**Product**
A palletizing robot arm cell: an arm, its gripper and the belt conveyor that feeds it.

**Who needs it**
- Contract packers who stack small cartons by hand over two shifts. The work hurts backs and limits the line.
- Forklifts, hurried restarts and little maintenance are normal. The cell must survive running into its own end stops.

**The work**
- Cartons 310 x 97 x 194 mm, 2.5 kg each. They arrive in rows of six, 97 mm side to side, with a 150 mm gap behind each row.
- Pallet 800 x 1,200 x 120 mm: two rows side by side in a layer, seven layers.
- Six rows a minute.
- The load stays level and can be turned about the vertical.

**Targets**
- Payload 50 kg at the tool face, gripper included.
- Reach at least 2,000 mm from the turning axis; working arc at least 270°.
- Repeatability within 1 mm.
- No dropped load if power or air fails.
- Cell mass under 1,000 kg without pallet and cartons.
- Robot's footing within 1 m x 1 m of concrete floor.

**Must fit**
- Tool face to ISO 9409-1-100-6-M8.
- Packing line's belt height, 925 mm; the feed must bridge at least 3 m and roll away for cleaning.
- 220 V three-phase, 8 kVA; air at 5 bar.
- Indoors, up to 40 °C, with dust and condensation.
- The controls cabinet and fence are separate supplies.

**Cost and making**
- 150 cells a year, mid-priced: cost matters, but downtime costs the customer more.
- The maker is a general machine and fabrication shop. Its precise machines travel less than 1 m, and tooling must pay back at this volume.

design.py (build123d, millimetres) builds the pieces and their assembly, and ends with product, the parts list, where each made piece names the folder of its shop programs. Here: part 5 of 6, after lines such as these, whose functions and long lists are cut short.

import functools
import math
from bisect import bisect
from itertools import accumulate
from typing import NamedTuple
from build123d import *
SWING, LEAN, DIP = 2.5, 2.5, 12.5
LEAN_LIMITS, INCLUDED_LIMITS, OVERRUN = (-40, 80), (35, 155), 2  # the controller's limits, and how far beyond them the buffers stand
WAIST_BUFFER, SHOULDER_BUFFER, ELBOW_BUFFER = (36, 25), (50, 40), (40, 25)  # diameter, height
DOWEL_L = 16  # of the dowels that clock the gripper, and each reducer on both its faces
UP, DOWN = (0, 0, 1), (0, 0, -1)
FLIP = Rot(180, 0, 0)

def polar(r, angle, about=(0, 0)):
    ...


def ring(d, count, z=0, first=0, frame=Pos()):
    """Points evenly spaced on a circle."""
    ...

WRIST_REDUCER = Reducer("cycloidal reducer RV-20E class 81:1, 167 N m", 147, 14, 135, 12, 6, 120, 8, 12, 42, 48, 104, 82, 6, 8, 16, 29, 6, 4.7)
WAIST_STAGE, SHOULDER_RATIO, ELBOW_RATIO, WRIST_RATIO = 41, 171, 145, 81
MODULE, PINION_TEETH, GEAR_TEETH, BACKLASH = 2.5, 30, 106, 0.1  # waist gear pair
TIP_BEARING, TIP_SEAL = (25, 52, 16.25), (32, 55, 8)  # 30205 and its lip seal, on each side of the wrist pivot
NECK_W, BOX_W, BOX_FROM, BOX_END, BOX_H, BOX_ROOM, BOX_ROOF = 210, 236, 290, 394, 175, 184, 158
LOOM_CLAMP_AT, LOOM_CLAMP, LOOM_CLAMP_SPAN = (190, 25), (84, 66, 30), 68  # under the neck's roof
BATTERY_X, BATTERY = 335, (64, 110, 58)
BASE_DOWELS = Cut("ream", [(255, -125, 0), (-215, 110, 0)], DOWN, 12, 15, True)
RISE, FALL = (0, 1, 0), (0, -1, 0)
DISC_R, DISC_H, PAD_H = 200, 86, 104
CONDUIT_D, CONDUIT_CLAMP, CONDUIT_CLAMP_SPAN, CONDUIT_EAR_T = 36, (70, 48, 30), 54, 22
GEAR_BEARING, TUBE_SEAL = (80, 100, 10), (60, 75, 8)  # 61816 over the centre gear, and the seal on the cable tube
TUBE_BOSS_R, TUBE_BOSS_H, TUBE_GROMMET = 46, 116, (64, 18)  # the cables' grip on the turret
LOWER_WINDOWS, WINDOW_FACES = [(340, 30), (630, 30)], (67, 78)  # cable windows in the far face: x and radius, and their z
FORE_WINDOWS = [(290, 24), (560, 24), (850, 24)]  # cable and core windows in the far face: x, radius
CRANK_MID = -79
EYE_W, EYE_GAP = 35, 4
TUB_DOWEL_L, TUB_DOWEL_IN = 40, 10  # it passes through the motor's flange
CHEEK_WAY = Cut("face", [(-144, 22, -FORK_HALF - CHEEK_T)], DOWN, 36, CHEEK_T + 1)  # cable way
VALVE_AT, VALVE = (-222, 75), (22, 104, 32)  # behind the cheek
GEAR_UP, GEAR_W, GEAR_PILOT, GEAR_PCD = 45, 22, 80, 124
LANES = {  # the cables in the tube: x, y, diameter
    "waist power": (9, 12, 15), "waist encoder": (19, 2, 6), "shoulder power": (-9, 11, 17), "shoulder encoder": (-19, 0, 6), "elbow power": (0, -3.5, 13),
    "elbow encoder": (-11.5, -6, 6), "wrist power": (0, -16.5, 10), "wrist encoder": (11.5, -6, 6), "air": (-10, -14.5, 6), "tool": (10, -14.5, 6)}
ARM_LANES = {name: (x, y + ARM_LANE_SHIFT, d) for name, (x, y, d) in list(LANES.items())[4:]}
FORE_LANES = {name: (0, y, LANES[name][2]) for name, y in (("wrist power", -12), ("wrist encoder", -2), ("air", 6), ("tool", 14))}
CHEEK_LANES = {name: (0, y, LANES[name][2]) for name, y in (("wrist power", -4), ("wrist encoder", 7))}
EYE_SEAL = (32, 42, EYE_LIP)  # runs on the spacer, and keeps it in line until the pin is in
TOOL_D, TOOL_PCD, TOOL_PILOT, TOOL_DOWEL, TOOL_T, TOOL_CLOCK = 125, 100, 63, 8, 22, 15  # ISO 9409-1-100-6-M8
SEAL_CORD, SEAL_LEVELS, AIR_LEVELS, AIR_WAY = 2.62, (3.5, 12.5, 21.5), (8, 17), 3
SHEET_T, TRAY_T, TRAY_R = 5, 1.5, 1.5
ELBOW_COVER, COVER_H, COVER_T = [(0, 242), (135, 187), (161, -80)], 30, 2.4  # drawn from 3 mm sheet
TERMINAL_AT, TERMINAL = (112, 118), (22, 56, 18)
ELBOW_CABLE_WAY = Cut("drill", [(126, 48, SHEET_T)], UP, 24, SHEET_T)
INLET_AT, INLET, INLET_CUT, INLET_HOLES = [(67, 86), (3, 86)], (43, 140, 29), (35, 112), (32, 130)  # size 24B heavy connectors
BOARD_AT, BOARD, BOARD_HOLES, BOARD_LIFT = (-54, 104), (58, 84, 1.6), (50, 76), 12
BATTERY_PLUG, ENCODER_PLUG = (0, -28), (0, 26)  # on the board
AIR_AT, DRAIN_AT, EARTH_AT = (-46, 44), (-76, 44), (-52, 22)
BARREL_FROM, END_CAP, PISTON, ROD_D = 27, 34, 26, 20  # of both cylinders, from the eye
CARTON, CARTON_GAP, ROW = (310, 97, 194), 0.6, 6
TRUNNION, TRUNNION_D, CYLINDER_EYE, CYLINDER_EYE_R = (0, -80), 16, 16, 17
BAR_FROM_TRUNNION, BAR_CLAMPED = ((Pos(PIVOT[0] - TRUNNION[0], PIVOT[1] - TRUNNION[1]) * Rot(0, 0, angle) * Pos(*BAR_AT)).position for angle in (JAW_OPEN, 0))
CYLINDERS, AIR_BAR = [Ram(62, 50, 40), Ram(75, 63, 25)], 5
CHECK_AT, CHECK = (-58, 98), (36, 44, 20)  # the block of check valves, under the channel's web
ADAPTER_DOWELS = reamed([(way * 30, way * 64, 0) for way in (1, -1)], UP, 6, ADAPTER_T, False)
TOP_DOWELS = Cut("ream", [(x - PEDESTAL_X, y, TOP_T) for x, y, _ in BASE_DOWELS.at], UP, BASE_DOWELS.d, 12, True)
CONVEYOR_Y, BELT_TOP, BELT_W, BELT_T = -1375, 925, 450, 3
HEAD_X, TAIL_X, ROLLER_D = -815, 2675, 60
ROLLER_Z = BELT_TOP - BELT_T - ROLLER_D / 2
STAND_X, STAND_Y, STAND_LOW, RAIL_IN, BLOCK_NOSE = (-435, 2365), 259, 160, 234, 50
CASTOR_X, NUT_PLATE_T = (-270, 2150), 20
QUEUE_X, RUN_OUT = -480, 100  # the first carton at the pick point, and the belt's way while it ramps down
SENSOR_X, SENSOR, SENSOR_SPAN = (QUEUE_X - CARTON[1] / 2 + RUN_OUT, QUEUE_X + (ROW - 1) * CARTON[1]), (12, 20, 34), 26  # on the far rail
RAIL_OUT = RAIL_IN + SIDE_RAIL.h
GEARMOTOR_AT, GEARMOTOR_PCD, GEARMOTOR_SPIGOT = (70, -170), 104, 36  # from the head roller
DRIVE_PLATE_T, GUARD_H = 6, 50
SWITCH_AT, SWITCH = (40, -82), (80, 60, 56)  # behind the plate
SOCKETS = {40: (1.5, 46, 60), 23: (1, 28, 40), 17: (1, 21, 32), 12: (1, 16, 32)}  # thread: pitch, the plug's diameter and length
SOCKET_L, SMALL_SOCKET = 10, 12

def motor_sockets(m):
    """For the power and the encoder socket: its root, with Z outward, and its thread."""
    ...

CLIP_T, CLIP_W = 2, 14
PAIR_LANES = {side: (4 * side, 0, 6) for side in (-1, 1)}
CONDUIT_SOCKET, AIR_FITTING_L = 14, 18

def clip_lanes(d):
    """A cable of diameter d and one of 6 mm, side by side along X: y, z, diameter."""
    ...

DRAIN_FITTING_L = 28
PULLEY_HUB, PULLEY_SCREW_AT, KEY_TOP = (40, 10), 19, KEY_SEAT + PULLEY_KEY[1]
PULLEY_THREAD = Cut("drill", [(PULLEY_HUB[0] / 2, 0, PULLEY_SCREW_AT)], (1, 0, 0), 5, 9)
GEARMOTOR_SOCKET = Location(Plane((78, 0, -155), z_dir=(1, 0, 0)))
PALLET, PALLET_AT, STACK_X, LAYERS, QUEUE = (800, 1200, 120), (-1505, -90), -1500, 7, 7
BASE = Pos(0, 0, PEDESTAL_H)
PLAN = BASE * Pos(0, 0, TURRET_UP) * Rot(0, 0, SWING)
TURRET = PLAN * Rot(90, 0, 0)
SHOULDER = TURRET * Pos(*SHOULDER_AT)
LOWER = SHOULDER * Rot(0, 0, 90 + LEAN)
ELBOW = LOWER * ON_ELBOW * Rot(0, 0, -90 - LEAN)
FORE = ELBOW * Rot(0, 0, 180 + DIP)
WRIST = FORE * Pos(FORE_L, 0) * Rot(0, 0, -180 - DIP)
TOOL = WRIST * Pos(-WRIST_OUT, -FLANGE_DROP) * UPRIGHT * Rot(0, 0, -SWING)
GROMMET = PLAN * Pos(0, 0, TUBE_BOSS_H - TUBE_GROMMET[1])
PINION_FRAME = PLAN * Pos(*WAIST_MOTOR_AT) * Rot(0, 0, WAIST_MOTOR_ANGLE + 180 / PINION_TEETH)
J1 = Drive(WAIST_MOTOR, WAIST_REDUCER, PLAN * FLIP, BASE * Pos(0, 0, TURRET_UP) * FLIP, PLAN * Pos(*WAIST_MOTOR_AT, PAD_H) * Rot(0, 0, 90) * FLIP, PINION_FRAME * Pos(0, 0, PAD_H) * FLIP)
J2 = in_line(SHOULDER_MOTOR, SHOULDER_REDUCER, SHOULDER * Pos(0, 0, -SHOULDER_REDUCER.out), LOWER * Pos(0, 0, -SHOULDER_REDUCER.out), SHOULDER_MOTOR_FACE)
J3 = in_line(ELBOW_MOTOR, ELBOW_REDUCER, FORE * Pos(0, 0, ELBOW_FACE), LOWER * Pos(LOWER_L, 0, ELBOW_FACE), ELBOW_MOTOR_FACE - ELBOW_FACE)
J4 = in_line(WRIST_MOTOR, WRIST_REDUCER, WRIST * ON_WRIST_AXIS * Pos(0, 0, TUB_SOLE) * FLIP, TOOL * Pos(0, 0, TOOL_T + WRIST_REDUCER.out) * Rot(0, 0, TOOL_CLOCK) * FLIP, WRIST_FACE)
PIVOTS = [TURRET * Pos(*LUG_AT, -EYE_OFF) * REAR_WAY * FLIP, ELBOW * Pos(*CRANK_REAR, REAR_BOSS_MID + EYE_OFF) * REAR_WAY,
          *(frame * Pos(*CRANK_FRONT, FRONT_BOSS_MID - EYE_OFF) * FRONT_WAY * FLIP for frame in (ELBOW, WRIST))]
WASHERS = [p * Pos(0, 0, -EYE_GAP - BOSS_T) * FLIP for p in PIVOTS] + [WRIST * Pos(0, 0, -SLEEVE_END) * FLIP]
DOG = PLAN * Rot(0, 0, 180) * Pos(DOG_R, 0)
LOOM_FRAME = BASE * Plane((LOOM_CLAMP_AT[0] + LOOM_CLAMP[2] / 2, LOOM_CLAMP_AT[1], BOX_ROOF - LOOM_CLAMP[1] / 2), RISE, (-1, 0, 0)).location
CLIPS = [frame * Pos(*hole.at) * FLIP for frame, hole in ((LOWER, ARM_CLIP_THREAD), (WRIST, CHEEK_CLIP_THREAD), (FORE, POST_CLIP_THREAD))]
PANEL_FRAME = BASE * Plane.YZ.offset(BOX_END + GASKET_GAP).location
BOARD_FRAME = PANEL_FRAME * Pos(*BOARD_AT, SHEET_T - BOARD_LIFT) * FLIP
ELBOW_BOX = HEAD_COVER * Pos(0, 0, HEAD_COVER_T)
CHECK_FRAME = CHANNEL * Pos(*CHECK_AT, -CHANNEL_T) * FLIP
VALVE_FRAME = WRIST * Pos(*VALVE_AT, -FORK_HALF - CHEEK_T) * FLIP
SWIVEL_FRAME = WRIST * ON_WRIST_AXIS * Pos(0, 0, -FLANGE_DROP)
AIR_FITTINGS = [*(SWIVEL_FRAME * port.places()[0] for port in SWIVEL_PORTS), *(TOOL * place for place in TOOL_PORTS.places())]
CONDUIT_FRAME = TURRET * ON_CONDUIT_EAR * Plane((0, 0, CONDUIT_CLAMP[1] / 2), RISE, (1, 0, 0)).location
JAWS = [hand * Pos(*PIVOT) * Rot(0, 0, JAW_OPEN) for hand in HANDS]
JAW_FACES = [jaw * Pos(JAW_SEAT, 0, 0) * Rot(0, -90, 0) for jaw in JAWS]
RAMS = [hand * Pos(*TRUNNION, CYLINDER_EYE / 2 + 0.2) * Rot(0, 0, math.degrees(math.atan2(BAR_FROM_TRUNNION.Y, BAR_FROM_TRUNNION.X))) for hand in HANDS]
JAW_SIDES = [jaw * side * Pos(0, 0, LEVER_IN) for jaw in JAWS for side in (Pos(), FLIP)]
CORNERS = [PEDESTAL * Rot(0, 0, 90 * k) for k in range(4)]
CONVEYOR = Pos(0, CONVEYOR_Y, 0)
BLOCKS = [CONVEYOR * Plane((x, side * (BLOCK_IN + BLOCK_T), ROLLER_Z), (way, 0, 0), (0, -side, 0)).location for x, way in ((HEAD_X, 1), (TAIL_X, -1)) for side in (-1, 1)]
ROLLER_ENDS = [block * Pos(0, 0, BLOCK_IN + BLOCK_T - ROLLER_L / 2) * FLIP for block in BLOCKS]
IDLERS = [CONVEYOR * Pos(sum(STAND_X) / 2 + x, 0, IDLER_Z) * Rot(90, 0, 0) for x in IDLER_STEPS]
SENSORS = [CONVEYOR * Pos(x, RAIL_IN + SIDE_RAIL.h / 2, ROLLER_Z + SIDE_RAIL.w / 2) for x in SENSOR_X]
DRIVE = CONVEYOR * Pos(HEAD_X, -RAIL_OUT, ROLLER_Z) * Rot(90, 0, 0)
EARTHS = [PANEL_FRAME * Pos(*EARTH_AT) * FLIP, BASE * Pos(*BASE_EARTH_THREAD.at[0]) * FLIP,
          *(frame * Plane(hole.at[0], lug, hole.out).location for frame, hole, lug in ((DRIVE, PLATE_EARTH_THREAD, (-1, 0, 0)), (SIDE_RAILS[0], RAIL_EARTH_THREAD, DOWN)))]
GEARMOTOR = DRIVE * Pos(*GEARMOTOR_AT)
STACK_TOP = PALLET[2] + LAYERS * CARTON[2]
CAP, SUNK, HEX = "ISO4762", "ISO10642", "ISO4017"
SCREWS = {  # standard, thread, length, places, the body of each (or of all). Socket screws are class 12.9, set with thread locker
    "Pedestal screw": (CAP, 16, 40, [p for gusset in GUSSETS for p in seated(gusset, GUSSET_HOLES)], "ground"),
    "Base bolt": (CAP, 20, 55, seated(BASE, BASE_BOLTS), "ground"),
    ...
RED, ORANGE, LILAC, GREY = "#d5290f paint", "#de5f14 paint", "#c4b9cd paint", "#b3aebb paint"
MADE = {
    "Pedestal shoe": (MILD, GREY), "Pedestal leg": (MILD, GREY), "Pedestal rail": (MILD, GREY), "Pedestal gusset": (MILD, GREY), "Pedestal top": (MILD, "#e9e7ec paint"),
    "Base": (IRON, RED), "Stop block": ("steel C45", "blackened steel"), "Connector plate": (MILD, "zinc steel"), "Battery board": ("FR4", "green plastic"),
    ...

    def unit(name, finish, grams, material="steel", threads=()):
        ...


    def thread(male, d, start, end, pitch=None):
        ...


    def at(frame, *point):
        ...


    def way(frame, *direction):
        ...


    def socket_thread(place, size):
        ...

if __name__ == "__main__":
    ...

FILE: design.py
    def drive_pieces(axis, drive, paint):
        m, g = drive.motor, drive.reducer
        power, signal = motor_sockets(m)
        outputs = [thread(False, g.out_bolt, p, (*p[:2], g.out - g.out_thread)) for p in g.out_holes(g.out)]
        outputs += [thread(False, 8, p, (*p[:2], g.out - 12)) for p in g.outlet(g.out)]
        sleeve = [thread(False, 6, p, (*p[:2], -g.tail - 0.2)) for p in ring(GEAR_PCD, 6, -GEAR_UP)] if g.hollow else ()
        return {
            f"{axis} reducer case": unit(g.name, "#b9b9bd paint" if axis == "Wrist" else paint, 300 * g.kg), f"{axis} reducer carrier": unit(g.name, "steel", 420 * g.kg, threads=outputs),
            f"{axis} main bearing": unit(g.name, "chrome", 30 * g.kg), f"{axis} cycloid disc": unit(g.name, "blackened steel", 60 * g.kg),
            f"{axis} crankshaft": unit(g.name, "chrome", 23 * g.kg), f"{axis} input gear": unit(g.name, "steel", 28 * g.kg, threads=sleeve),
            f"{axis} O-ring": unit(g.name, "black rubber", g.spigot / 70, "rubber NBR"), f"{axis} lip seal": unit(g.name, "black rubber", 2.5 * g.kg, "rubber NBR"),
            f"{axis} motor frame": unit(m.name, paint, 220 * m.kg, "aluminium"), f"{axis} motor stator": unit(m.name, "copper", 380 * m.kg),
            f"{axis} motor bearing": unit(m.name, "chrome", 12 * m.kg), f"{axis} motor O-ring": {"bought": f"ORING {int(m.spigot)}x1"},
            f"{axis} motor shaft seal": unit(m.name, "black rubber", m.shaft / 6, "rubber NBR"),
            f"{axis} motor rotor": unit(m.name, "steel", 230 * m.kg, threads=[thread(False, m.end_screw, (0, 0, m.shaft_l), (0, 0, m.shaft_l - 2.5 * m.end_screw))]),
            f"{axis} brake": unit(m.name, paint, 125 * m.kg, threads=socket_thread(*power)), f"{axis} encoder": unit(m.name, paint, 21 * m.kg, "aluminium", socket_thread(*signal)),
        }

    def stud(d, length):
        return [thread(True, d, (0, 0, 0), (0, 0, -length))]

    def post(length):
        return unit(f"hexagon spacer M4 x {length}, male and female", "zinc steel", 0.4 * length, threads=[*stud(4, 6), thread(False, 4, (0, 0, length), (0, 0, length - 10))])

    def plug(name, size):
        return unit(name, "black plastic", 0.17 * size ** 2, "PA6", [thread(False, size, (0, 0, 0), (0, 0, SOCKET_L + 1), SOCKETS[size][0])])

    def diamond_pin(d, length):
        return unit(f"diamond dowel pin {d} x {length}, hardened and ground, shank r6", "steel", 0.005 * d ** 2 * length)

    def rings(kind, name, inner, outer):
        return {f"{kind} bearing inner": unit(name, "chrome", inner), f"{kind} bearing outer": unit(name, "chrome", outer)}

    def cylinder(name, ram):
        sold = f"tie-rod air cylinder, {ram.bore} bore x {ram.stroke} stroke, {AIR_BAR} bar, with rear eye for a {TRUNNION_D} mm pin, extended rod and rod end"
        return {f"{name} barrel": unit(sold, "aluminium", 17 * ram.bore, "aluminium"), f"{name} rod": unit(sold, "chrome", 10 * ram.bore)}

    CYLINDER_NAMES, IDLER_NAME = ("Cylinder", "Datum cylinder"), "conveyor idler roller 50 x 468 with sealed bearings, axle tapped M8"
    GEARMOTOR_NAME, CASTOR_NAME = "geared motor 220 V 200 W, 120 rpm, 13 N m", "swivel castor 75 with brake, M16 stem"
    pieces = {name: {"folder": name.lower().replace(" ", "_"), "material": material, "finish": finish} for name, (material, finish) in MADE.items()}
    pieces |= {name: {"bought": f"{standard} M{d}x{length}", "finish": "blackened steel" if standard == CAP else "zinc steel"} for name, (standard, d, length, *_) in SCREWS.items()}
    pieces |= drive_pieces("Waist", J1, ORANGE) | drive_pieces("Shoulder", J2, ORANGE) | drive_pieces("Elbow", J3, RED) | drive_pieces("Wrist", J4, "#d8d6dd paint")
    pieces |= {
        "Lug pin washer": pieces["Pin washer"] | {"finish": ORANGE},
        "Base dowel": {"bought": "ISO2338 12x24"}, "Base diamond pin": diamond_pin(BASE_DOWELS.d, 2 * TOP_DOWELS.depth), "Reducer dowel": diamond_pin(J1.reducer.dowel, DOWEL_L),
        "Wrist case dowel": diamond_pin(J4.reducer.dowel, TUB_DOWEL_L), "Wrist carrier dowel": diamond_pin(J4.reducer.dowel, DOWEL_L), "Tool dowel": diamond_pin(TOOL_DOWEL, DOWEL_L),
        "Port plug": {"bought": "ISO4026 M8x8"}, "Pivot nut": {"bought": "ISO7040 M8"}, "Block washer": {"bought": "ISO7089 M8"}, "Gripper washer": {"bought": "ISO7089 M8"},
        "Gripper dowel": {"bought": "ISO2338 6x16"}, "Gripper diamond pin": diamond_pin(ADAPTER_DOWELS.d, DOWEL_L), "Swivel set screw": {"bought": "ISO4026 M5x12"},
        "Board standoff": {"bought": f"STANDOFF M3x{BOARD_LIFT}"}, "Foot nut": {"bought": "ISO4032 M16"}, "Coupling nut": {"bought": "ISO4032 M12"},
        **rings("Pivot", "sealed ball bearing 6205-2RS, 25 x 52 x 15, greased for life", 45, 85), **rings("Roller", "sealed ball bearing 6004-2RS, 20 x 42 x 12, greased for life", 24, 45),
        **rings("Crank", "angular-contact ball bearing 71840-2RS, 200 x 250 x 24, of a pair matched back to back", 950, 1650),
        **rings("Gear", "ball bearing 61816, 80 x 100 x 10", 50, 100), **rings("Tip", "taper roller bearing 30205, 25 x 52 x 16.25", 50, 100),
        "Battery box": unit("encoder battery box with four lithium cells, 3.6 V", "black plastic", 260, "ABS"),
        "Heavy connector": unit("heavy connector size 24B, bulkhead housing with two locking levers and keyed modular inserts, 500 V, 70, 40, 16 and 10 A contacts", "grey paint", 380, "aluminium"),
        "Air coupling": unit("air coupling M12 for 6 mm hose", "brass", 40, "brass", stud(12, 16)),
        "Drain coupling": unit("self-sealing grease coupling M12 for 8 mm hose", "zinc steel", 38, threads=stud(12, 16)),
        "Drain fitting": unit("straight fitting M8 for 8 mm hose", "brass", 26, "brass", stud(8, 8)),
        "Loom clamp": unit("split cable clamp block for ten cables", "black plastic", 125, "PP"), "Tube liner": unit("bell-mouthed cable bush for a 52 mm tube", "black plastic", 8, "PA6"),
        "Cable clip": unit("twin cable clip 6 and 6", "black plastic", 2, "PA6"), "Elbow cable clip": unit("twin cable clip 13 and 6", "black plastic", 4, "PA6"),
        "Conduit clamp": unit(f"split cable clamp block for six cables, with socket for a {CONDUIT_D} mm conduit", "black plastic", 80, "PP"),
        "Air fitting": unit("straight push-in fitting M5 for 6 mm hose, with its gasket", "brass", 9, "brass", stud(5, 4)),
        "Swivel seal": unit(f"X-ring {TOOL_D} x {SEAL_CORD} for rotary duty, greased", "black rubber", 2.6, "rubber NBR"),
        "Earth lock washer": unit("serrated lock washer DIN 6798 M5", "zinc steel", 0.4), "Earth lug": unit("earth ring lug M5 for 4 mm2", "brass", 1.7, "brass"),
        "Cable grommet": unit("split cable grommet 64 with strain relief, for ten cables", "black rubber", 62, "rubber NBR"),
        **{name: unit(f"{kind} for a {hole} mm hole", "black rubber", grams, "rubber NBR") for name, kind, hole, grams in (
            ("Arm grommet", "split cable grommet with strain relief", 60, 55), ("Forearm grommet", "split cable grommet with strain relief", 48, 28), ("Blanking plug", "rubber plug", 48, 22),
            ("Cheek grommet", "split cable grommet with strain relief", 36, 19), ("Elbow grommet", "split cable grommet with strain relief", 24, 6), ("Head plug", "rubber plug", 40, 14))},
        "Motor switch": unit("inverter 220 V 0.4 kW with motor protection and two sensor inputs, in a box with glands and supply socket", "grey plastic", 350, "ABS"),
        "Carton sensor": unit("photoelectric sensor with background suppression, 24 V 30 mA", "black plastic", 12, "ABS"),
        **{name: unit("shaft seal {} x {} x {}".format(*size), "black rubber", grams, "rubber NBR") for name, size, grams in (("Tube seal", TUBE_SEAL, 22), ("Eye seal", EYE_SEAL, 4), ("Tip seal", TIP_SEAL, 18))},
        "Waist buffer": unit("polyurethane buffer 36 x 25, M8 stud", "#77777b plastic", 40, "TPU", stud(8, 11)),
        **{name: unit("solid polyurethane buffer {} x {}, 95 Shore A, M8 stud".format(*size), finish, grams, "TPU", stud(8, 11)) for name, size, finish, grams in (
            ("Shoulder buffer", SHOULDER_BUFFER, "#efe93c plastic", 105), ("Rear shoulder buffer", SHOULDER_BUFFER, "black plastic", 105),
            ("Elbow buffer", ELBOW_BUFFER, "#efe93c plastic", 45), ("Rear elbow buffer", ELBOW_BUFFER, "black plastic", 45), ("Crank buffer", ELBOW_BUFFER, "black plastic", 45))},
        "Grease nipple": unit("grease nipple M8 with dust cap", "#efe93c plastic", 9, threads=stud(8, 6)),
        "Wrist grease nipple": unit("grease nipple M6 with dust cap", "#efe93c plastic", 5, threads=stud(6, 6)),
        "Power plug": plug("keyed servo plug M40, 6 poles, 70 A", J1.motor.socket), "Elbow power plug": plug("keyed servo plug M23, 6 poles, 30 A", J3.motor.socket),
        "Wrist power plug": plug("keyed servo plug M17, 7 poles, 14 A", J4.motor.socket), "Small plug": plug("keyed plug M12, coded for signal or for 8 A power", SMALL_SOCKET),
        "Terminal strip": unit("terminal strip, 6 poles, 24 V", "#e8e2c8 plastic", 25, "PA6"), "Cover post": post(COVER_H), "Guard post": post(GUARD_H),
        "Valve": unit("5/2 double-solenoid air valve 24 V 1 W, with a pressure switch on each outlet", "aluminium", 180, "aluminium"),
        "Check block": unit("double pilot-operated check valve block, with two inlets and four outlets", "aluminium", 85, "aluminium"),
        **cylinder(CYLINDER_NAMES[0], CYLINDERS[0]), **cylinder(CYLINDER_NAMES[1], CYLINDERS[1]),
        "Pivot bush": unit("flanged bronze bush 16 x 20 x 12", "bronze", 12, "bronze"),
        "Pivot washer": unit("hardened washer DIN 6340 M8, 8.4 x 23 x 4", "blackened steel", 11),
        "Tube cap": unit("end cap for box section 50 x 50", "grey plastic", 14, "HDPE"),
        "Idler axle": unit(IDLER_NAME, "zinc steel", 550, threads=[thread(False, 8, (0, 0, end * RAIL_IN), (0, 0, end * (RAIL_IN - 18))) for end in (1, -1)]), "Idler shell": unit(IDLER_NAME, "zinc steel", 950),
        "Levelling foot": unit("levelling foot 90, M16 stem", "zinc steel", 520, threads=[thread(True, 16, (0, 0, 40), (0, 0, STAND_LOW + 25))]),
        "Castor fork": unit(CASTOR_NAME, "zinc steel", 420, threads=[thread(True, 16, (0, 0, 0), (0, 0, NUT_PLATE_T - 1))]), "Castor wheel": unit(CASTOR_NAME, "black plastic", 130, "PA6"),
        "Conveyor belt": unit("rubber-faced conveyor belt 450 x 3, closed on the frame by a laced joint", "#3df514 plastic", 11000, "rubber"),
        "Gearmotor": unit(GEARMOTOR_NAME, "grey paint", 5200, "aluminium", [*(thread(False, 6, p, (*p[:2], -14)) for p in ring(GEARMOTOR_PCD, 4, 0, 45)), *socket_thread(GEARMOTOR_SOCKET, SMALL_SOCKET)]),
        "Gearmotor shaft": unit(GEARMOTOR_NAME, "steel", 165), "Pulley set screw": {"bought": "ISO4026 M5x8"}, "Pulley key": unit("parallel key DIN 6885 A 6 x 6 x 25", "steel", 7),
        "Pulley": unit("toothed pulley 8M, 24 teeth, with two flanges for a 20 mm belt, bore 18", "steel", 600, threads=[thread(False, 5, PULLEY_THREAD.at[0], (KEY_TOP + 0.3, 0, PULLEY_SCREW_AT))]),
        "Toothed belt": unit("toothed belt 560-8MGT-20", "black rubber", 60, "rubber"),
        "Pallet": unit("plastic pallet 800 x 1200", "#e9e7ec plastic", 14000, "HDPE") | {"prop": True},
        "Carton": unit("carton 310 x 97 x 194, filled", "#cfc566 paint", 2500, "card") | {"prop": True},
        "Low carton": unit("carton 310 x 97 x 97, filled", "#cfc566 paint", 1250, "card") | {"prop": True},
    }

    # ------------------------------------------------------------ Bodies and joins
    def one(*names):
        return [f"{name}-1" for name in names]

    def some(name, *numbers):
        return [f"{name}-{k}" for k in numbers]

    def every(name, count=None):
        return some(name, *range(1, (count or len(SCREWS[name][3])) + 1))

    def case_of(axis):
        return [*one(f"{axis} reducer case", f"{axis} O-ring", f"{axis} lip seal"), *every(f"{axis} main bearing", 2)]

    def carrier_of(axis):
        return [f"{axis} reducer carrier-1", *every(f"{axis} cycloid disc", 2), *every(f"{axis} crankshaft", 3)]

    def motor_of(axis):
        return [*one(f"{axis} motor frame", f"{axis} motor stator", f"{axis} motor shaft seal", f"{axis} brake", f"{axis} encoder"), *every(f"{axis} motor bearing", 2)]

    def washer(k):
        return f"Pin washer-{k - 1}" if k > 1 else "Lug pin washer-1"

    def pin(k):
        return [f"Link pin-{k}", f"Pin spacer-{k}", washer(k), *some("Pivot bearing inner", 2 * k - 1, 2 * k)]

    def eye(k):
        return [f"Link eye-{k}", f"Eye cap-{k}", f"Eye seal-{k}", *some("Pivot bearing outer", 2 * k - 1, 2 * k)]

    def ram(k):
        return one(f"{CYLINDER_NAMES[k - 1]} barrel", f"{CYLINDER_NAMES[k - 1]} rod")

    def jaw(k):
        return [*some("Jaw lever", 2 * k - 1, 2 * k), *some("Pivot bush", 2 * k - 1, 2 * k), f"Jaw bar-{k}", f"Jaw plate-{k}", f"Jaw pad-{k}"]

    SIDES = ((1, "near"), (2, "far"))
    DOWELS = {"Waist": some("Reducer dowel", 1, 2), "Shoulder": some("Reducer dowel", 3, 4), "Elbow": some("Reducer dowel", 5, 6), "Wrist": one("Wrist case dowel", "Wrist carrier dowel")}
    BEARING_BLOCKS = ["Right bearing block-1", *every("Left bearing block", 2), "Right bearing block-2"]
    STACKED, COLUMNS = 2 * ROW * LAYERS, 2 * ROW
    QUEUED = some("Carton", *range(STACKED + 1, STACKED + QUEUE + 1))
    bodies = {
        "ground": [*one("Base", "Cable tube"), *carrier_of("Waist")],
        "turret": [*one("Turret", "Tube seal", "Cable grommet", "Gear bearing outer", "Waist dog", "Buffer bar", "Shoulder flange", "Bolt ring", "Conduit clamp"), *pin(1),
                   *every("Waist buffer", 2), *one("Shoulder buffer", "Rear shoulder buffer"), *every("Port plug", 4), *some("Reducer dowel", 1, 3),
                   *case_of("Waist"), *motor_of("Waist"), *case_of("Shoulder"), *motor_of("Shoulder"),
                   *one("Waist motor O-ring", "Shoulder motor O-ring"), *every("Grease nipple", 2), *every("Power plug", 2), *every("Small plug", 2)],
        "centre gear": one("Centre gear", "Waist input gear", "Gear bearing inner"),
        "waist rotor": one("Waist motor rotor", "Waist pinion", "Pinion washer"),
        "shoulder rotor": one("Shoulder motor rotor", "Shoulder input gear"),
        "lower arm": [*one("Lower arm", "Head cover", "Elbow plate", "Elbow cover", "Terminal strip", "Elbow grommet", "Cable clip"), *every("Cover post", 3), *every("Arm grommet", 2),
                      *one("Elbow buffer", "Rear elbow buffer"), *every("Head plug", 2), *carrier_of("Shoulder"), *carrier_of("Elbow"), *some("Reducer dowel", 4, 6), *some("Port plug", 5, 6)],
        "forearm": [*one("Forearm", "Crank stub", "Stub shim", "Stub ring", "Elbow motor O-ring", "Blanking plug", "Elbow power plug", "Elbow cable clip"), *case_of("Elbow"), *motor_of("Elbow"),
                    *every("Crank bearing inner", 2), *every("Tip bearing outer", 2), *every("Tip seal", 2), *every("Forearm grommet", 2),
                    "Grease nipple-3", "Wrist grease nipple-2", *every("Crank buffer", 2), "Reducer dowel-5", "Small plug-3"],
        "elbow rotor": one("Elbow motor rotor", "Elbow input gear"),
        "crank": [*one("Bell crank", "Crank shim", "Crank cap"), *every("Crank bearing outer", 2), *pin(2), *pin(3)],
        "rear link": ["Rear link-1", *eye(1), *eye(2)],
        "front link": ["Front link-1", *eye(3), *eye(4)],
        "wrist": [*one("Wrist housing", "Wrist shaft", "Wrist sleeve", "Wrist cap", "Wrist flange", "Wrist grease nipple", "Wrist case dowel"), washer(5), *pin(4),
                  *every("Tip bearing inner", 2), *case_of("Wrist"), *motor_of("Wrist"), "Small plug-4", "Cable clip-2", *one("Wrist motor O-ring", "Wrist power plug", "Cheek grommet"),
                  *one("Swivel collar", "Valve"), *every("Swivel seal", 3), *every("Swivel set screw", 3), *some("Air fitting", 1, 2)],
        "wrist rotor": one("Wrist motor rotor", "Wrist input gear"),
        "gripper": [*one("Tool flange", "Tool dowel", "Gripper adapter", "Gripper channel", "Check block", "Trunnion pin"), *every("Arch", 2), *every("Trunnion sleeve", 2),
                    *every("Pivot sleeve", 4), *every("Pivot washer", 8), *every("Pivot nut", 4), *every("Gripper washer", 4), *one("Gripper dowel", "Gripper diamond pin"), *some("Air fitting", 3, 4),
                    *carrier_of("Wrist"), "Wrist carrier dowel-1", "Port plug-7"],
        **{f"{side} jaw": jaw(k) for k, side in SIDES},
        **{f"{side} cylinder": ram(k)[:1] for k, side in SIDES},
        **{f"{side} rod": ram(k)[1:] for k, side in SIDES},
        "belt motor": ["Gearmotor shaft-1", "Pulley-2", "Pulley set screw-2"],
        "head roller": [*one("Roller tube", "Drive end", "Roller end", "Pulley", "Pulley key", "Pulley set screw"), *some("Roller bearing inner", 1, 2)],
        "tail roller": ["Roller tube-2", *some("Roller end", 2, 3), *some("Roller bearing inner", 3, 4)],
        **{f"idler {k}": [f"Idler shell-{k}"] for k in (1, 2, 3)},
        "row": every("Low carton", ROW), "queue": QUEUED,
    }
    for name, (*_, places, on) in SCREWS.items():
        owners = [on] if isinstance(on, str) else on
        for k, copy in enumerate(every(name)):
            bodies[owners[k * len(owners) // len(places)]].append(copy)

    joins = [  # the welds are MIG fillet welds
        *([f"Pedestal leg-{k}", f"Pedestal shoe-{k}", "weld"] for k in range(1, 5)),
        *([f"Pedestal gusset-{k + 1}", f"Pedestal rail-{(k - side) % 4 + 5}", "weld"] for k in range(4) for side in (0, 1)),
        *([f"Pedestal rail-{k + 4 * level + 1}", f"Pedestal leg-{(k + end) % 4 + 1}", "weld"] for level in (0, 1) for k in range(4) for end in (0, 1)),
        *([copy, "Pedestal top-1", "press"] for copy in one("Base dowel", "Base diamond pin")),
        *([copy, "Connector plate-1", "press"] for copy in every("Board standoff", 4)),
        ["Cable tube-1", "Waist reducer carrier-1", "glue"],  # retaining compound, which also keeps the grease in
        ["Cable grommet-1", "Turret-1", "press"], ["Tube liner-1", "Cable tube-1", "press"], ["Tube seal-1", "Turret-1", "press"], ["Gear bearing inner-1", "Centre gear-1", "press"],
        *([dowel, f"{axis} reducer {part}-1", "press"] for axis, pair in DOWELS.items() for dowel, part in zip(pair, ("case", "carrier"))),
        *([copy, "Head cover-1", "press"] for copy in every("Head plug", 2)),
        *([copy, "Lower arm-1", "press"] for copy in every("Arm grommet", 2)), *([copy, "Forearm-1", "press"] for copy in (*every("Forearm grommet", 2), "Blanking plug-1")),
        ["Cheek grommet-1", "Wrist housing-1", "press"], ["Elbow grommet-1", "Elbow plate-1", "press"],
        *([f"Link eye-{k}", "Rear link-1" if k < 3 else "Front link-1", "press"] for k in range(1, 5)),
        *([f"Pivot bearing outer-{k}", f"Link eye-{(k + 1) // 2}", "press"] for k in range(1, 9)), *([f"Eye seal-{k}", f"Link eye-{k}", "press"] for k in range(1, 5)),
        *([copy, "Forearm-1", "press"] for copy in (*every("Tip bearing outer", 2), *every("Tip seal", 2))),
        *([copy, "Gripper adapter-1", "press"] for copy in one("Tool dowel", "Gripper dowel", "Gripper diamond pin")),
        *([f"Crank bearing outer-{k}", "Bell crank-1", "press"] for k in (1, 2)), *([f"Crank bearing inner-{k}", "Crank stub-1", "press"] for k in (1, 2)),
        *([f"Pivot bush-{k}", f"Jaw lever-{k}", "press"] for k in range(1, 5)), *([f"Jaw pad-{k}", f"Jaw plate-{k}", "glue"] for k in (1, 2)),
        *([f"Stand leg-{k + 1}", other, "weld"] for k in range(4) for other in (f"Long rail-{k % 2 + 1}", f"Top rail-{k % 2 + 1}", *some("Cross rail", k // 2 + 1, k // 2 + 3), f"Nut plate-{k + 1}")),
        *([f"Side rail-{k}", other, "weld"] for k in (1, 2) for other in (f"Top rail-{k}", f"Jack lug-{k}")),
        *([f"Belt bed-{k}", f"Side rail-{side}", "weld"] for k in (1, 2) for side in (1, 2)),
        *([f"Nut plate-{k + 5}", f"Long rail-{k % 2 + 1}", "weld"] for k in range(4)), *([f"Tube cap-{k + 1}", f"Top rail-{k % 2 + 1}", "press"] for k in range(4)),
        *([end, f"Roller tube-{k // 2 + 1}", "weld"] for k, end in enumerate(["Drive end-1", *every("Roller end", 3)])),
        *([f"Roller bearing inner-{k + 1}", end, "press"] for k, end in enumerate(["Drive end-1", *every("Roller end", 3)])),
        *(["Conveyor belt-1", copy, "rests"] for copy in every("Belt bed", 2)),
        *([f"Carton-{k}", f"Carton-{k - COLUMNS}" if k > COLUMNS else "Pallet-1", "rests"] for k in range(1, STACKED + 1)),
    ]

    # ------------------------------------------------------------ Joints and drives
    def hinge(name, on, moves, frame, limits=None, **more):
        return {"name": name, "type": "hinge", "on": on, "moves": moves, "at": at(frame), "axis": way(frame), **({"range": limits} if limits else {}), **more}

    def loop(first, second, frame):
        return {"between": [first, second], "at": at(frame), "axis": way(frame)}

    def servo(joint, axis, kw, rpm, ratio, most):
        """The motor's torque through the gearing at 85%, or the reducer's rating if that is less; both bear 2.5 times as much to speed up."""
        rated = int(min(9549 * kw / rpm * ratio * 0.85, most))
        return {"joint": joint, "by": one(f"{axis} motor stator", f"{axis} motor rotor"), "rated": rated, "peak": int(2.5 * rated), "speed": int(6 * rpm / ratio), "brake": True}

    def geared(follows, drive, axis, ratio):
        return {"follows": follows, "drive": drive, "ratio": ratio, "between": one(f"{axis} input gear", f"{axis} reducer carrier"), "unit": True}

    INCLUDED = 90 + LEAN - DIP  # the angle between the arms; the elbow counts it positive as it closes
    SHOULDER_RANGE, ELBOW_RANGE = [lean - LEAN for lean in LEAN_LIMITS], [INCLUDED - angle for angle in INCLUDED_LIMITS[::-1]]
    ASIDE = {"waist": -90}  # clear of the stack
    # The controller limits shoulder and elbow together: the forearm stays between 22 degrees above level and 98 below, so that neither
    # parallelogram folds flat; behind each of these two limits a buffer on the forearm meets the crank.
    EYE_MIDDLE = Pos(0, 0, EYE_W / 2)
    PLACE, SET_DOWN, INDEX = at(TOOL), (360, CONVEYOR_Y), 200
    LIFT, DROP = 120, BELT_TOP - STACK_TOP
    POLE = ((PLACE[0] + SET_DOWN[0] + PLACE[1] - SET_DOWN[1]) / 2, (PLACE[1] + SET_DOWN[1] + SET_DOWN[0] - PLACE[0]) / 2)
    joints = [
        hinge("waist", "ground", "turret", PLAN, [-160 - SWING, 160 - SWING], after={"shoulder": -15, "elbow": -12}),
        hinge("centre gear", "turret", "centre gear", PLAN),
        hinge("waist rotor", "turret", "waist rotor", PINION_FRAME * Pos(0, 0, PAD_H)),
        hinge("shoulder", "turret", "lower arm", SHOULDER, SHOULDER_RANGE, after=ASIDE | {"elbow": 8}),
        hinge("shoulder rotor", "turret", "shoulder rotor", J2.rotor),
        hinge("elbow", "lower arm", "forearm", J3.case, ELBOW_RANGE, after=ASIDE | {"shoulder": 42}),
        hinge("elbow rotor", "forearm", "elbow rotor", J3.rotor),
        hinge("crank", "forearm", "crank", ELBOW * Pos(0, 0, CRANK_MID)),
        hinge("rear link", "turret", "rear link", PIVOTS[0] * EYE_MIDDLE),
        hinge("front link", "crank", "front link", PIVOTS[2] * EYE_MIDDLE),
        hinge("wrist pivot", "forearm", "wrist", WRIST),
        hinge("wrist", "wrist", "gripper", TOOL * Pos(0, 0, TOOL_T + WRIST_REDUCER.out / 2), [-360 + SWING, 360 + SWING], after=ASIDE),
        hinge("wrist rotor", "wrist", "wrist rotor", J4.rotor * FLIP),
        *(hinge(f"{side} jaw", "gripper", f"{side} jaw", JAWS[k - 1]) for k, side in SIDES),
        *(hinge(f"{side} cylinder", "gripper", f"{side} cylinder", RAMS[k - 1]) for k, side in SIDES),
        *({"name": f"{side} grip", "type": "slide", "on": f"{side} cylinder", "moves": f"{side} rod", "at": at(RAMS[k - 1], CYLINDERS[k - 1].end, 0, 0), "axis": way(RAMS[k - 1], 1, 0, 0),
           "range": [0, CYLINDERS[k - 1].stroke], "after": ASIDE} for k, side in SIDES),
        hinge("belt motor", "ground", "belt motor", GEARMOTOR),
        hinge("head roller", "ground", "head roller", DRIVE * Pos(0, 0, -RAIL_OUT)),
        hinge("tail roller", "ground", "tail roller", DRIVE * Pos(TAIL_X - HEAD_X, 0, -RAIL_OUT)),
        *(hinge(f"idler {k}", "ground", f"idler {k}", idler) for k, idler in enumerate(IDLERS, 1)),
        {"name": "row", "type": "turn-slide", "on": "ground", "moves": "row", "at": (*POLE, STACK_TOP), "axis": UP, "range": {"slide": [DROP, LIFT], "turn": [0, 90]}, "loose": True,
         "after": ASIDE | {"queue": INDEX, "row.turn": 90}},
        {"name": "queue", "type": "slide", "on": "ground", "moves": "queue", "at": (QUEUE_X, CONVEYOR_Y, BELT_TOP), "axis": (-1, 0, 0), "range": [0, INDEX], "loose": True},
    ]
    loops = [loop("rear link", "crank", PIVOTS[1] * EYE_MIDDLE), loop("front link", "wrist", PIVOTS[3] * EYE_MIDDLE),
             *(loop(f"{side} rod", f"{side} jaw", RAMS[k - 1] * Pos(BAR_FROM_TRUNNION.length, 0)) for k, side in SIDES)]
    couples = [
        geared("centre gear", "waist", "Waist", -WAIST_STAGE),
        {"follows": "waist rotor", "drive": "centre gear", "ratio": -GEAR_TEETH / PINION_TEETH, "between": one("Waist pinion", "Centre gear")},
        geared("shoulder rotor", "shoulder", "Shoulder", SHOULDER_RATIO), geared("elbow rotor", "elbow", "Elbow", -ELBOW_RATIO), geared("wrist rotor", "wrist", "Wrist", WRIST_RATIO),
        {"follows": "head roller", "drive": "belt motor", "between": some("Pulley", 1, 2), "belt": "Toothed belt-1"},
        {"follows": "tail roller", "drive": "head roller", "between": some("Roller tube", 2, 1), "belt": "Conveyor belt-1"},
        *({"follows": f"idler {k}", "drive": "head roller", "between": [f"Idler shell-{k}", "Roller tube-1"], "belt": "Conveyor belt-1", "crossed": True} for k in (1, 2, 3)),  # on the belt's outside
    ]
    THRUSTS = [round(AIR_BAR / 10 * math.pi * c.bore ** 2 / 4, -1) for c in CYLINDERS]
    drives = [
        servo("waist", "Waist", 3, 2000, WAIST_STAGE * GEAR_TEETH / PINION_TEETH, 1960), servo("shoulder", "Shoulder", 4, 2000, SHOULDER_RATIO, 3136),
        servo("elbow", "Elbow", 2, 2000, ELBOW_RATIO, 1078), servo("wrist", "Wrist", 1, 3000, WRIST_RATIO, 167),
        *({"joint": f"{side} grip", "by": ram(k), "rated": THRUSTS[k - 1], "peak": THRUSTS[k - 1], "speed": 200} for k, side in SIDES),
        {"joint": "belt motor", "by": one("Gearmotor", "Gearmotor shaft"), "rated": 13, "peak": 20, "speed": 720},
    ]

    # ------------------------------------------------------------ Electrics and air
    # The controller stands in a cabinet of its own, on 220 V three-phase, 8 kVA. Its leads end at the two heavy connectors on the base.
    # Drive rail, 310 V DC behind two contactors: one servo drive for each axis, through connector 1.
    #   axis      motor  rated  peak   power cable, each with a brake pair   bears   motor plug   contacts in connector 1
    #   waist     3 kW   16 A   40 A   15 mm, 4 x 4 mm2                      20 A    M40, 70 A    70 A
    #   shoulder  4 kW   21 A   52 A   17 mm, 4 x 6 mm2                      26 A    M40, 70 A    70 A
    #   elbow     2 kW   11 A   28 A   13 mm, 4 x 2.5 mm2                    15 A    M23, 30 A    40 A
    #   wrist     1 kW    5 A   12 A   10 mm, 4 x 1 mm2                       8 A    M17, 14 A    16 A
    #   All are robot cables for 90 C and 180 degrees of twist a metre; "bears" is their steady current, four in one tube at 40 C.
    # Brake rail, 24 V 4 A: one relay output for each spring-applied brake (1, 1, 0.8 and 0.5 A), on the pair in its power cable.
    # Encoder rail, 5 V 1 A: each drive's encoder input, on a 6 mm shielded cable through connector 2. With the power off, the battery box
    #   (3.6 V, 0.2 mA) keeps the turn counts, through the battery board's fuse and diode and one pair in each encoder cable.
    # Tool rail, 24 V 1 A: two outputs for the valve's solenoids and two inputs for its pressure switches (jaws shut, jaws open), on the 6 mm tool cable
    #   through connector 2 and the terminal strip in the elbow box. It ends on the wrist housing: no line has to wind round the last axis.
    # Air, 5 bar: from the coupling to the valve, and in two ways through the swivel to the gripper, whose check valves keep the jaws shut if it fails.
    # Conveyor, 220 V 2 A: a contactor, to the socket of the inverter in the motor switch's box, and on through a 7 mm cable to the geared motor
    #   sensors (24 V, 4 mm cables) feed its inputs: the first stops the belt with the leading carton at the pick point, the second proves the sixth carton.
    #   Run and row-ready signals pass through the same socket. The line upstream feeds rows of six with a gap behind each.
    # Stop circuit: the cabinet's and the pendant's stop buttons and the gate switch, in two channels, drop the drive contactors, the
    #   conveyor's contactor and the brake relays. The cell works inside the user's fence, which keeps people from the links, jaws and rollers.
    # Earth: from connector 1 to a stud on the connector plate and one in the base, and to each motor by a core of its power cable. On the conveyor,
    #   from the inverter's supply socket to a stud on the drive plate and one on the welded frame, and to the geared motor by a core of its cable.
    def point(body, frame, place, direction):
        return [body, at(frame, *place), way(frame, *Vector(direction).normalized())]

    def plug_end(body, drive, k):
        return point(body, drive.sockets()[k], (0, 0, SOCKETS[motor_sockets(drive.motor)[k][1]][2]), DOWN)

    def cable(d, finish, *through):
        return {"d": d, "finish": finish, "through": list(through)}

    def bundled(lane, body, frame, *stations):
        """One cable of a bundle. A station is the bundle's middle, its direction, and the way of the lanes' X."""
        return [point(body, frame * Plane(place, across, direction).location, (*lane[:2], 0), UP) for place, direction, across in stations]

    def clipped(body, k, d, lane, direction):
        y, z, _ = clip_lanes(d)[lane]
        return [point(body, CLIPS[k], (end * direction[0] * CLIP_W / 2, y, z), direction) for end in (-1, 1)]

    def loom(name, finish, inlet, *routes, then):
        """From a connector's back to the turret, and on along the routes. Only the loom clamp and the turret's grommet grip it: between them
        it lies loose in a turn round the base and rises through the tube, so that 1.1 m share the waist's twist, 145 degrees a metre."""
        x, y, d = lane = LANES[name]
        turn = bundled(lane, "ground", BASE, ((20, 135, 75), (-1, 0.25, -0.25), RISE), ((-160, -10, 45), FALL, AHEAD), ((-76, -160, 40), BEHIND, FALL),
                       ((0, -85, 42), RISE, BEHIND), ((0, 0, 127), UP, BEHIND))
        trunk = [point("ground", PANEL_FRAME, (*inlet, SHEET_T - 16), DOWN), *(point("ground", LOOM_FRAME, (x, y, z), UP) for z in (0, LOOM_CLAMP[2])), *turn,
                 *(point("turret", GROMMET, (x, y, z), UP) for z in (0, TUBE_GROMMET[1]))]
        return cable(d, finish, *trunk, *(place for route in routes for place in route(name)), *then)

    def channel(x, y, bow, heading):
        """Between the shoulder drum and the waist motor, and in a bow on the far side."""
        return [point("turret", TURRET, (x, y, -76), DOWN), point("turret", TURRET, (x, y, -200), DOWN), point("turret", TURRET, bow, heading)]

    def conduit(lane):
        """From the clamp on the drum to the arm's first grommet, in a bow that stands clear above drum and waist motor at every lean.
        It is 880 mm long and bends freely between its two ends, which are 500 mm apart at most, with the arm on its forward stop."""
        return [point("turret", CONDUIT_FRAME, (*lane[:2], CONDUIT_CLAMP[2] / 2), UP),
                *bundled(lane, "lower arm", LOWER, ((480, -285, -145), (0.9, 0.35, -0.15), (-0.2, 0.8, 0.5)), ((550, -195, -135), (0.1, 0.95, 0.3), (-0.9, -0.1, 0.5)),
                         ((LOWER_WINDOWS[0][0], 0, WINDOW_FACES[0] - 3), UP, FALL))]

    def lower_arm_run(name):
        """Up behind the shoulder to the clamp, through the conduit, and through the arm from grommet to grommet."""
        (first, _), (second, _), lane = *LOWER_WINDOWS, ARM_LANES[name]
        return [*bundled(lane, "turret", TURRET, ((44, 280, -6), (0, 1, -0.1), AHEAD)), point("turret", CONDUIT_FRAME, (*lane[:2], -CONDUIT_CLAMP[2] / 2), UP), *conduit(lane),
                *bundled(lane, "lower arm", LOWER, ((first, 0, 84), UP, FALL),
                         ((first + 58, 0, 142), BEHIND, FALL), ((second - 54, 0, 147), BEHIND, FALL), ((second, 0, 93), DOWN, FALL), ((second, 0, 74), DOWN, FALL))]

    def elbow_loop(name):
        """Hangs out on the far side, so that the elbow can open fully."""
        lane = ARM_LANES[name]
        return [*bundled(lane, "lower arm", LOWER, ((635, 15, -100), (0.2, 0.25, -1), FALL)), *bundled(lane, "forearm", FORE, ((205, 165, -260), (1, -0.7, -0.1), DOWN))]

    def elbow_motor(k):
        """Through the clip on the forearm's post, which keeps the loop's flexing from the plugs."""
        return [point("forearm", FORE, (285 + 10 * k, 70 - 5 * k, -215 + 4 * k), (0, -0.72, 0.7)), *clipped("forearm", 2, LANES["elbow power"][2], k, AHEAD), plug_end("forearm", J3, k)]

    def forearm_run(name):
        """Through the forearm from grommet to grommet."""
        (first, _), _, (last, _), y = *FORE_WINDOWS, FORE_LANES[name][1]
        return [point("forearm", FORE, (325 + y / 2, 70 + y, -180), (-0.1, -0.6, 0.8)), *(point("forearm", FORE, (first, y, z), UP) for z in (-50, -31)),
                *(point("forearm", FORE, (x, y, 5), BEHIND) for x in (first + 36, last - 36)), *(point("forearm", FORE, (last, y, z), DOWN) for z in (-31, -50)),
                point("forearm", FORE, (last + 75, y, -125), BEHIND)]

    def wrist_motor(name, k):
        way_in, y = WRIST * Pos(*CHEEK_WAY.at[0]), CHEEK_LANES[name][1]
        return [point("wrist", way_in, (46, y, -50), AHEAD), *(point("wrist", way_in, (0, y, z), UP) for z in (-4, 42)), plug_end("wrist", J4, k)]

    def to_valve(k):
        """Hose and tool cable pass the wrist pivot near its axis, and go through a clip on the cheek to the valve."""
        y, z, _ = clip_lanes(LANES["tool"][2])[k]
        return [point("wrist", WRIST, (-20, 36 - 8 * k, -116), (-1, 0.6, 0.3)), *clipped("wrist", 1, LANES["tool"][2], k, AHEAD),
                point("wrist", VALVE_FRAME, (VALVE[0] / 2, y - 20 + 14 * k, z + 8), AHEAD)]

    def to_swivel(k):
        """From the valve's lower end, down behind the housing to a fitting on the collar."""
        return cable(6, AIR, point("wrist", VALVE_FRAME, (5 - 10 * k, VALVE[1] / 2, 22), RISE), point("wrist", SWIVEL_FRAME, (*polar(128, 62 + 12 * k), 62), DOWN),
                     point("wrist", AIR_FITTINGS[k], (0, 0, AIR_FITTING_L), DOWN))

    def to_check(k):
        """From a fitting on the tool flange to the check block; it is unplugged to take the gripper off."""
        x = CHECK_AT[0] + 9 - 15 * k
        return cable(6, AIR, point("gripper", AIR_FITTINGS[2 + k], (0, 0, AIR_FITTING_L), UP), point("gripper", TOOL, (x, 44 - 14 * k, -62 - 4 * k), (0, 1, -0.3)),
                     point("gripper", CHECK_FRAME, (x - CHECK_AT[0], CHECK[1] / 2 - 13, CHECK[2]), DOWN))

    def elbow_box(k):
        """Through the clip on the lower arm, round its head inside the horns' sweep, and to the terminal strip."""
        (wx, wy, _), x = ELBOW_CABLE_WAY.at[0], PAIR_LANES[2 * k - 1][0]
        return [*clipped("lower arm", 0, LANES["tool"][2], k, BEHIND), *(point("lower arm", ELBOW, (*polar(138 + x, angle), z), (*polar(1, angle + 90), 0)) for angle, z in ((-50, 70), (0, 90))),
                *(point("lower arm", ELBOW_BOX, (wx + x, wy, z), UP) for z in (-4, SHEET_T + 1)), point("lower arm", ELBOW_BOX, (wx + x - 4, wy + 21, SHEET_T + 22), (-0.25, 1, 0)),
                point("lower arm", ELBOW_BOX, (TERMINAL_AT[0] + x + 2, TERMINAL_AT[1] - TERMINAL[1] / 2 + 11, SHEET_T + 13), (-0.2, 1, -0.4))]

    def backward(points):
        return [[body, place, [-v for v in direction]] for body, place, direction in points[::-1]]

    def to_cylinder(k, side, line):
        """From the check block's underside to the rear (0) or the front port (1) of a cylinder; the near one's hoses pass under the trunnion."""
        facing, cylinder, x = 1 if k == 1 else -1, CYLINDERS[k - 1], (-13, 0, -6, 12)[2 * k - 2 + line]
        port = (BARREL_FROM + END_CAP / 2, cylinder.end - END_CAP / 2)[line]
        under = [point("gripper", TOOL, (CHECK_AT[0] + x - 2, y, -116 - 6 * line), FALL) for y in (50, (-10, -100)[line])] * (k == 1)
        return cable(4, AIR, point("gripper", CHECK_FRAME, (x, -2 - 7 * (k == 2), CHECK[2]), UP), *under,
                     point(f"{side} cylinder", RAMS[k - 1], (port, -12, facing * cylinder.square / 2), (0, 0, -facing)))

    def to_frame(k, y):
        """From the inverter's box to an earth stud of the conveyor."""
        return cable(4, "green rubber", point("ground", DRIVE, (SWITCH_AT[0] + SWITCH[0] / 2, SWITCH_AT[1] + y, -16), BEHIND), point("ground", EARTHS[k], (18, 0, 3), (-1, 0, -0.3)))

    def to_inverter(k):
        """From a sensor's back, along the far rail and across under the belt."""
        x, z = HEAD_X + SWITCH_AT[0] + 12 * k, ROLLER_Z - 10 - 6 * k
        return cable(4, SIGNAL, point("ground", SENSORS[k], (0, SENSOR[1] / 2, 12), RISE), point("ground", SENSORS[k], (-12, 34, -16), (-0.6, 0, -1)),
                     point("ground", CONVEYOR, (SENSOR_X[k] - 90, RAIL_OUT + 4, z), AHEAD), point("ground", CONVEYOR, (x + 170, RAIL_OUT + 4, z), AHEAD),
                     point("ground", CONVEYOR, (x + 70, RAIL_OUT + 4, ROLLER_Z - 56), (-1, -0.2, -0.6)), point("ground", CONVEYOR, (x, 160, ROLLER_Z + SWITCH_AT[1]), FALL),
                     point("ground", CONVEYOR, (x, SWITCH[2] - RAIL_OUT, ROLLER_Z + SWITCH_AT[1]), FALL))

    AHEAD, BEHIND = (-1, 0, 0), (1, 0, 0)
    POWER, SIGNAL, AIR = "black rubber", "grey rubber", "blue plastic"
    (PX, PY), (SX, SY) = INLET_AT
    cables = [
        loom("waist power", POWER, (PX + 6, PY - 10), then=[*channel(38, 176, (80, 250, -325), (0.5, 1, 0)), plug_end("turret", J1, 0)]),
        loom("waist encoder", SIGNAL, (SX + 9, SY + 24), then=[*channel(41, 190, (78, 300, -255), (0.2, 1, 0)), plug_end("turret", J1, 1)]),
        loom("shoulder power", POWER, (PX - 5, PY - 36), then=[*channel(20, 176, (55, 215, -380), (0.1, 0.6, -1)), plug_end("turret", J2, 0)]),
        loom("shoulder encoder", SIGNAL, (SX - 9, SY + 10), then=[*channel(24, 192, (22, 220, -440), (0, 0.5, -1)), plug_end("turret", J2, 1)]),
        loom("elbow power", POWER, (PX - 7, PY + 10), lower_arm_run, elbow_loop, then=elbow_motor(0)),
        loom("elbow encoder", SIGNAL, (SX - 2, SY + 24), lower_arm_run, elbow_loop, then=elbow_motor(1)),
        loom("wrist power", POWER, (PX - 7, PY + 46), lower_arm_run, elbow_loop, forearm_run, then=wrist_motor("wrist power", 0)),
        loom("wrist encoder", SIGNAL, (SX + 9, SY + 34), lower_arm_run, elbow_loop, forearm_run, then=wrist_motor("wrist encoder", 1)),
        loom("air", AIR, AIR_AT, lower_arm_run, elbow_loop, forearm_run, then=to_valve(0)),
        loom("tool", SIGNAL, (SX + 9, SY + 46), lower_arm_run, then=[point("lower arm", LOWER, (657, -11, 53), BEHIND), *elbow_box(0)]),
        cable(6, SIGNAL, *backward(elbow_box(1)), point("lower arm", LOWER, (638, -14, 15), DOWN), *elbow_loop("tool"), *forearm_run("tool"), *to_valve(1)),
        cable(CONDUIT_D, "black plastic", *conduit((0, 0))),  # slit corrugated conduit, tied at the grommet
        *(hose(k) for hose in (to_swivel, to_check) for k in (0, 1)), *(to_cylinder(k, side, line) for k, side in SIDES for line in (0, 1)),
        cable(4, POWER, point("ground", BASE, (BATTERY_X, 0, BOX_H), DOWN), point("ground", BASE, (BATTERY_X, 0, BOX_H - 24), DOWN), point("ground", BOARD_FRAME, (*BATTERY_PLUG, BOARD[2] + 7), DOWN)),
        cable(5, SIGNAL, point("ground", BOARD_FRAME, (*ENCODER_PLUG, BOARD[2] + 7), UP), point("ground", PANEL_FRAME, (-26, 76, -42), BEHIND), point("ground", PANEL_FRAME, (SX - 9, SY - 12, SHEET_T - 16), UP)),
        cable(5, "green rubber", point("ground", PANEL_FRAME, (PX - 8, PY - 50, SHEET_T - 16), DOWN), point("ground", PANEL_FRAME, (26, 28, -36), AHEAD), point("ground", EARTHS[0], (15, 0, 3), (-1, 0, -0.5))),
        cable(5, "green rubber", point("ground", PANEL_FRAME, (PX + 10, PY + 30, SHEET_T - 16), DOWN), point("ground", BASE, (190, 80, 140), AHEAD), point("ground", BASE, (110, 68, 132), AHEAD),
              point("ground", EARTHS[1], (19, 0, 4), AHEAD)),
        cable(8, "black plastic", point("ground", J1.outlet(), (0, 0, DRAIN_FITTING_L), UP), point("ground", BASE, (85, -50, 108), BEHIND), point("ground", PANEL_FRAME, (*DRAIN_AT, SHEET_T - 16), UP)),  # old grease
        cable(7, POWER, point("ground", GEARMOTOR * GEARMOTOR_SOCKET, (0, 0, SOCKETS[SMALL_SOCKET][2]), UP), point("ground", DRIVE, (SWITCH_AT[0] + 200, SWITCH_AT[1] - 50, -100), (0, 0.6, 0.8)),
              point("ground", DRIVE, (SWITCH_AT[0] + SWITCH[0] / 2, SWITCH_AT[1], -SWITCH[2] / 2), AHEAD)),
        *(to_inverter(k) for k in (0, 1)), to_frame(2, -14), to_frame(3, 20),
    ]

    # ------------------------------------------------------------ Order of assembly
    def put(copies, frame=None, direction=UP, travel=300):
        copies = [copies] if isinstance(copies, str) else copies
        return {"put": copies, "from": way(frame, *direction), "travel": travel} if frame is not None else {"put": copies}

    def drive_in(name, first=1, last=None, room=5):
        """Screws of one kind that go in the same way."""
        _, _, length, places, _ = SCREWS[name]
        return put(some(name, *range(first, (last or len(places)) + 1)), places[first - 1], UP, length + room)

    def group(name, *steps):
        return {"group": name, "steps": list(steps)}

    def bearing(kind, k):
        return [f"{kind} bearing inner-{k}", f"{kind} bearing outer-{k}"]

    def reducer(axis, drive, *steps, case_side=DOWN, more=()):
        """A reducer on the bench, with its two dowels."""
        return group(f"{axis} reducer", put([*case_of(axis), *carrier_of(axis), *more]), put(DOWELS[axis][0], drive.case, case_side, 20), put(DOWELS[axis][1], drive.case, UP, 20), *steps)

    def clip_steps(copy, k):
        return [put(copy, CLIPS[k - 1], UP, 20), drive_in("Clip screw", k, k)]

    def motor(axis, drive):
        """A motor with its input gear, into its reducer."""
        return [group(f"{axis} motor", put([*motor_of(axis), f"{axis} motor rotor-1"]), put(f"{axis} motor O-ring-1", drive.rotor, UP, 80),
                      put(f"{axis} input gear-1", drive.rotor, UP, 80), drive_in(f"{axis} gear screw")),
                put(f"@{axis} motor", drive.rotor, DOWN, 400), drive_in(f"{axis} motor screw")]

    def earth_steps(k):
        return [put(f"Earth lock washer-{k}", EARTHS[k - 1], UP, 20), put(f"Earth lug-{k}", EARTHS[k - 1], UP, 20), drive_in("Earth screw", k, k)]

    def link_steps(name, eyes, direction):
        """Press in the eyes and their bearings, bring the link between its bosses and pin it."""
        bench = [step for k in eyes for step in (put(f"Link eye-{k}", PIVOTS[k - 1], UP, 40),
                                                 put(bearing("Pivot", 2 * k - 1), PIVOTS[k - 1], UP, 50), put(bearing("Pivot", 2 * k), PIVOTS[k - 1], UP, 50),
                                                 put(f"Eye seal-{k}", PIVOTS[k - 1], DOWN, 30), put(f"Pin spacer-{k}", PIVOTS[k - 1], DOWN, 30))]
        pins = [step for k in eyes for step in (put(f"Link pin-{k}", PIVOTS[k - 1], UP, 100), put(washer(k), WASHERS[k - 1], UP, 30), drive_in("Pin screw", k, k),
                                                put(f"Eye cap-{k}", PIVOTS[k - 1], UP, 30), drive_in("Eye cap screw", 4 * k - 3, 4 * k))]
        return [group(name, put(f"{name}-1"), *bench), put(f"@{name}", TURRET, direction, 400), *pins]

    def jaw_steps(k):
        first, second, frame, face = 2 * k - 1, 2 * k, JAWS[k - 1], JAW_FACES[k - 1]
        return [put(f"Jaw bar-{k}", frame, UP, 220),
                *(step for side in (first, second) for step in (
                    put(f"Pivot sleeve-{side}", JAW_SIDES[side - 1], UP, 20),
                    group(f"lever {side}", put(f"Jaw lever-{side}"), put(f"Pivot bush-{side}", JAW_SIDES[side - 1], DOWN, 20)), put(f"@lever {side}", JAW_SIDES[side - 1], UP, 40),
                    put(f"Pivot washer-{2 * side - 1}", JAW_SIDES[side - 1], UP, 10), drive_in("Pivot screw", side, side),
                    *(put(copy, JAW_SIDES[side - 1], DOWN, 20) for copy in (f"Pivot washer-{2 * side}", f"Pivot nut-{side}")), drive_in("Jaw bar screw", side, side))),
                put(f"Jaw plate-{k}", face, UP, 60), drive_in("Jaw plate screw", 4 * k - 3, 4 * k), put(f"Jaw pad-{k}", face, UP, 60)]

    def roller_steps(k, ends, direction):
        blocks = (2 * k - 1, 2 * k)
        return [group(f"roller {k}", put(f"Roller tube-{k}"), *(put(end, ROLLER_ENDS[b - 1], UP, 40) for end, b in zip(ends, blocks)),
                      *(step for b in blocks for step in (put(bearing("Roller", b), BLOCKS[b - 1], DOWN, 90), put(BEARING_BLOCKS[b - 1], BLOCKS[b - 1], DOWN, 90)))),
                put(f"@roller {k}", CONVEYOR, direction, 160)]

    WORLD = Pos()
    order = [
        put(every("Pedestal shoe", 4)), put(every("Pedestal leg", 4), WORLD, UP, 100),
        *(put(some("Pedestal rail", k + 1, k + 5), corner, RISE, 200) for k, corner in enumerate(CORNERS)),
        put(every("Pedestal gusset", 4), WORLD, UP, 40), put("Pedestal top-1", WORLD, UP, 100), drive_in("Pedestal screw"), put(one("Base dowel", "Base diamond pin"), WORLD, UP, 30),
        group("waist", put("Turret-1"), put("Tube seal-1", WORLD, DOWN, 130),
              reducer("Waist", J1, put(one("Cable tube", "Drain fitting"), WORLD, DOWN, 220), put("Tube liner-1", WORLD, DOWN, 30),
                      put("Centre gear-1", WORLD, UP, 80), drive_in("Centre gear screw"), put(bearing("Gear", 1), WORLD, UP, 40), more=one("Waist input gear")),
              put("@Waist reducer", WORLD, DOWN, 200), drive_in("Waist case screw"), put("Cable grommet-1", WORLD, UP, 30),
              group("dog", put("Waist dog-1"), put("Waist buffer-1", DOG, RISE, 20), put("Waist buffer-2", DOG, FALL, 20)), put("@dog", WORLD, DOWN, 60), drive_in("Dog screw"),
              group("base", put("Base-1"), put("Stop block-1", WORLD, UP, 100), drive_in("Stop screw"), *earth_steps(2), put("Loom clamp-1", WORLD, DOWN, 170), drive_in("Loom clamp screw"),
                    put(some("Port plug", *range(8, 14)), WORLD, UP, 110)),
              put("@base", WORLD, DOWN, 200), drive_in("Deck bolt")),
        put("@waist", WORLD, UP, 300), drive_in("Base bolt"),
        put("Battery box-1", WORLD, UP, 100), drive_in("Battery box screw"),
        group("connector plate", put("Connector plate-1"), put(every("Board standoff", 4), PANEL_FRAME, UP, 20), put("Battery board-1", BOARD_FRAME, UP, 30), drive_in("Board screw"),
              put(every("Heavy connector", 2), PANEL_FRAME, UP, 40), drive_in("Connector screw"), put(one("Air coupling", "Drain coupling"), PANEL_FRAME, UP, 30),
              put(every("Coupling nut", 2), PANEL_FRAME, DOWN, 30), *earth_steps(1)),
        put("Plate gasket-1", PANEL_FRAME, UP, 30), put("@connector plate", PANEL_FRAME, UP, 80), drive_in("Connector plate screw"),
        put("Grease nipple-1", TURRET, BEHIND, 20), put(every("Port plug", 4), WORLD, UP, 40),
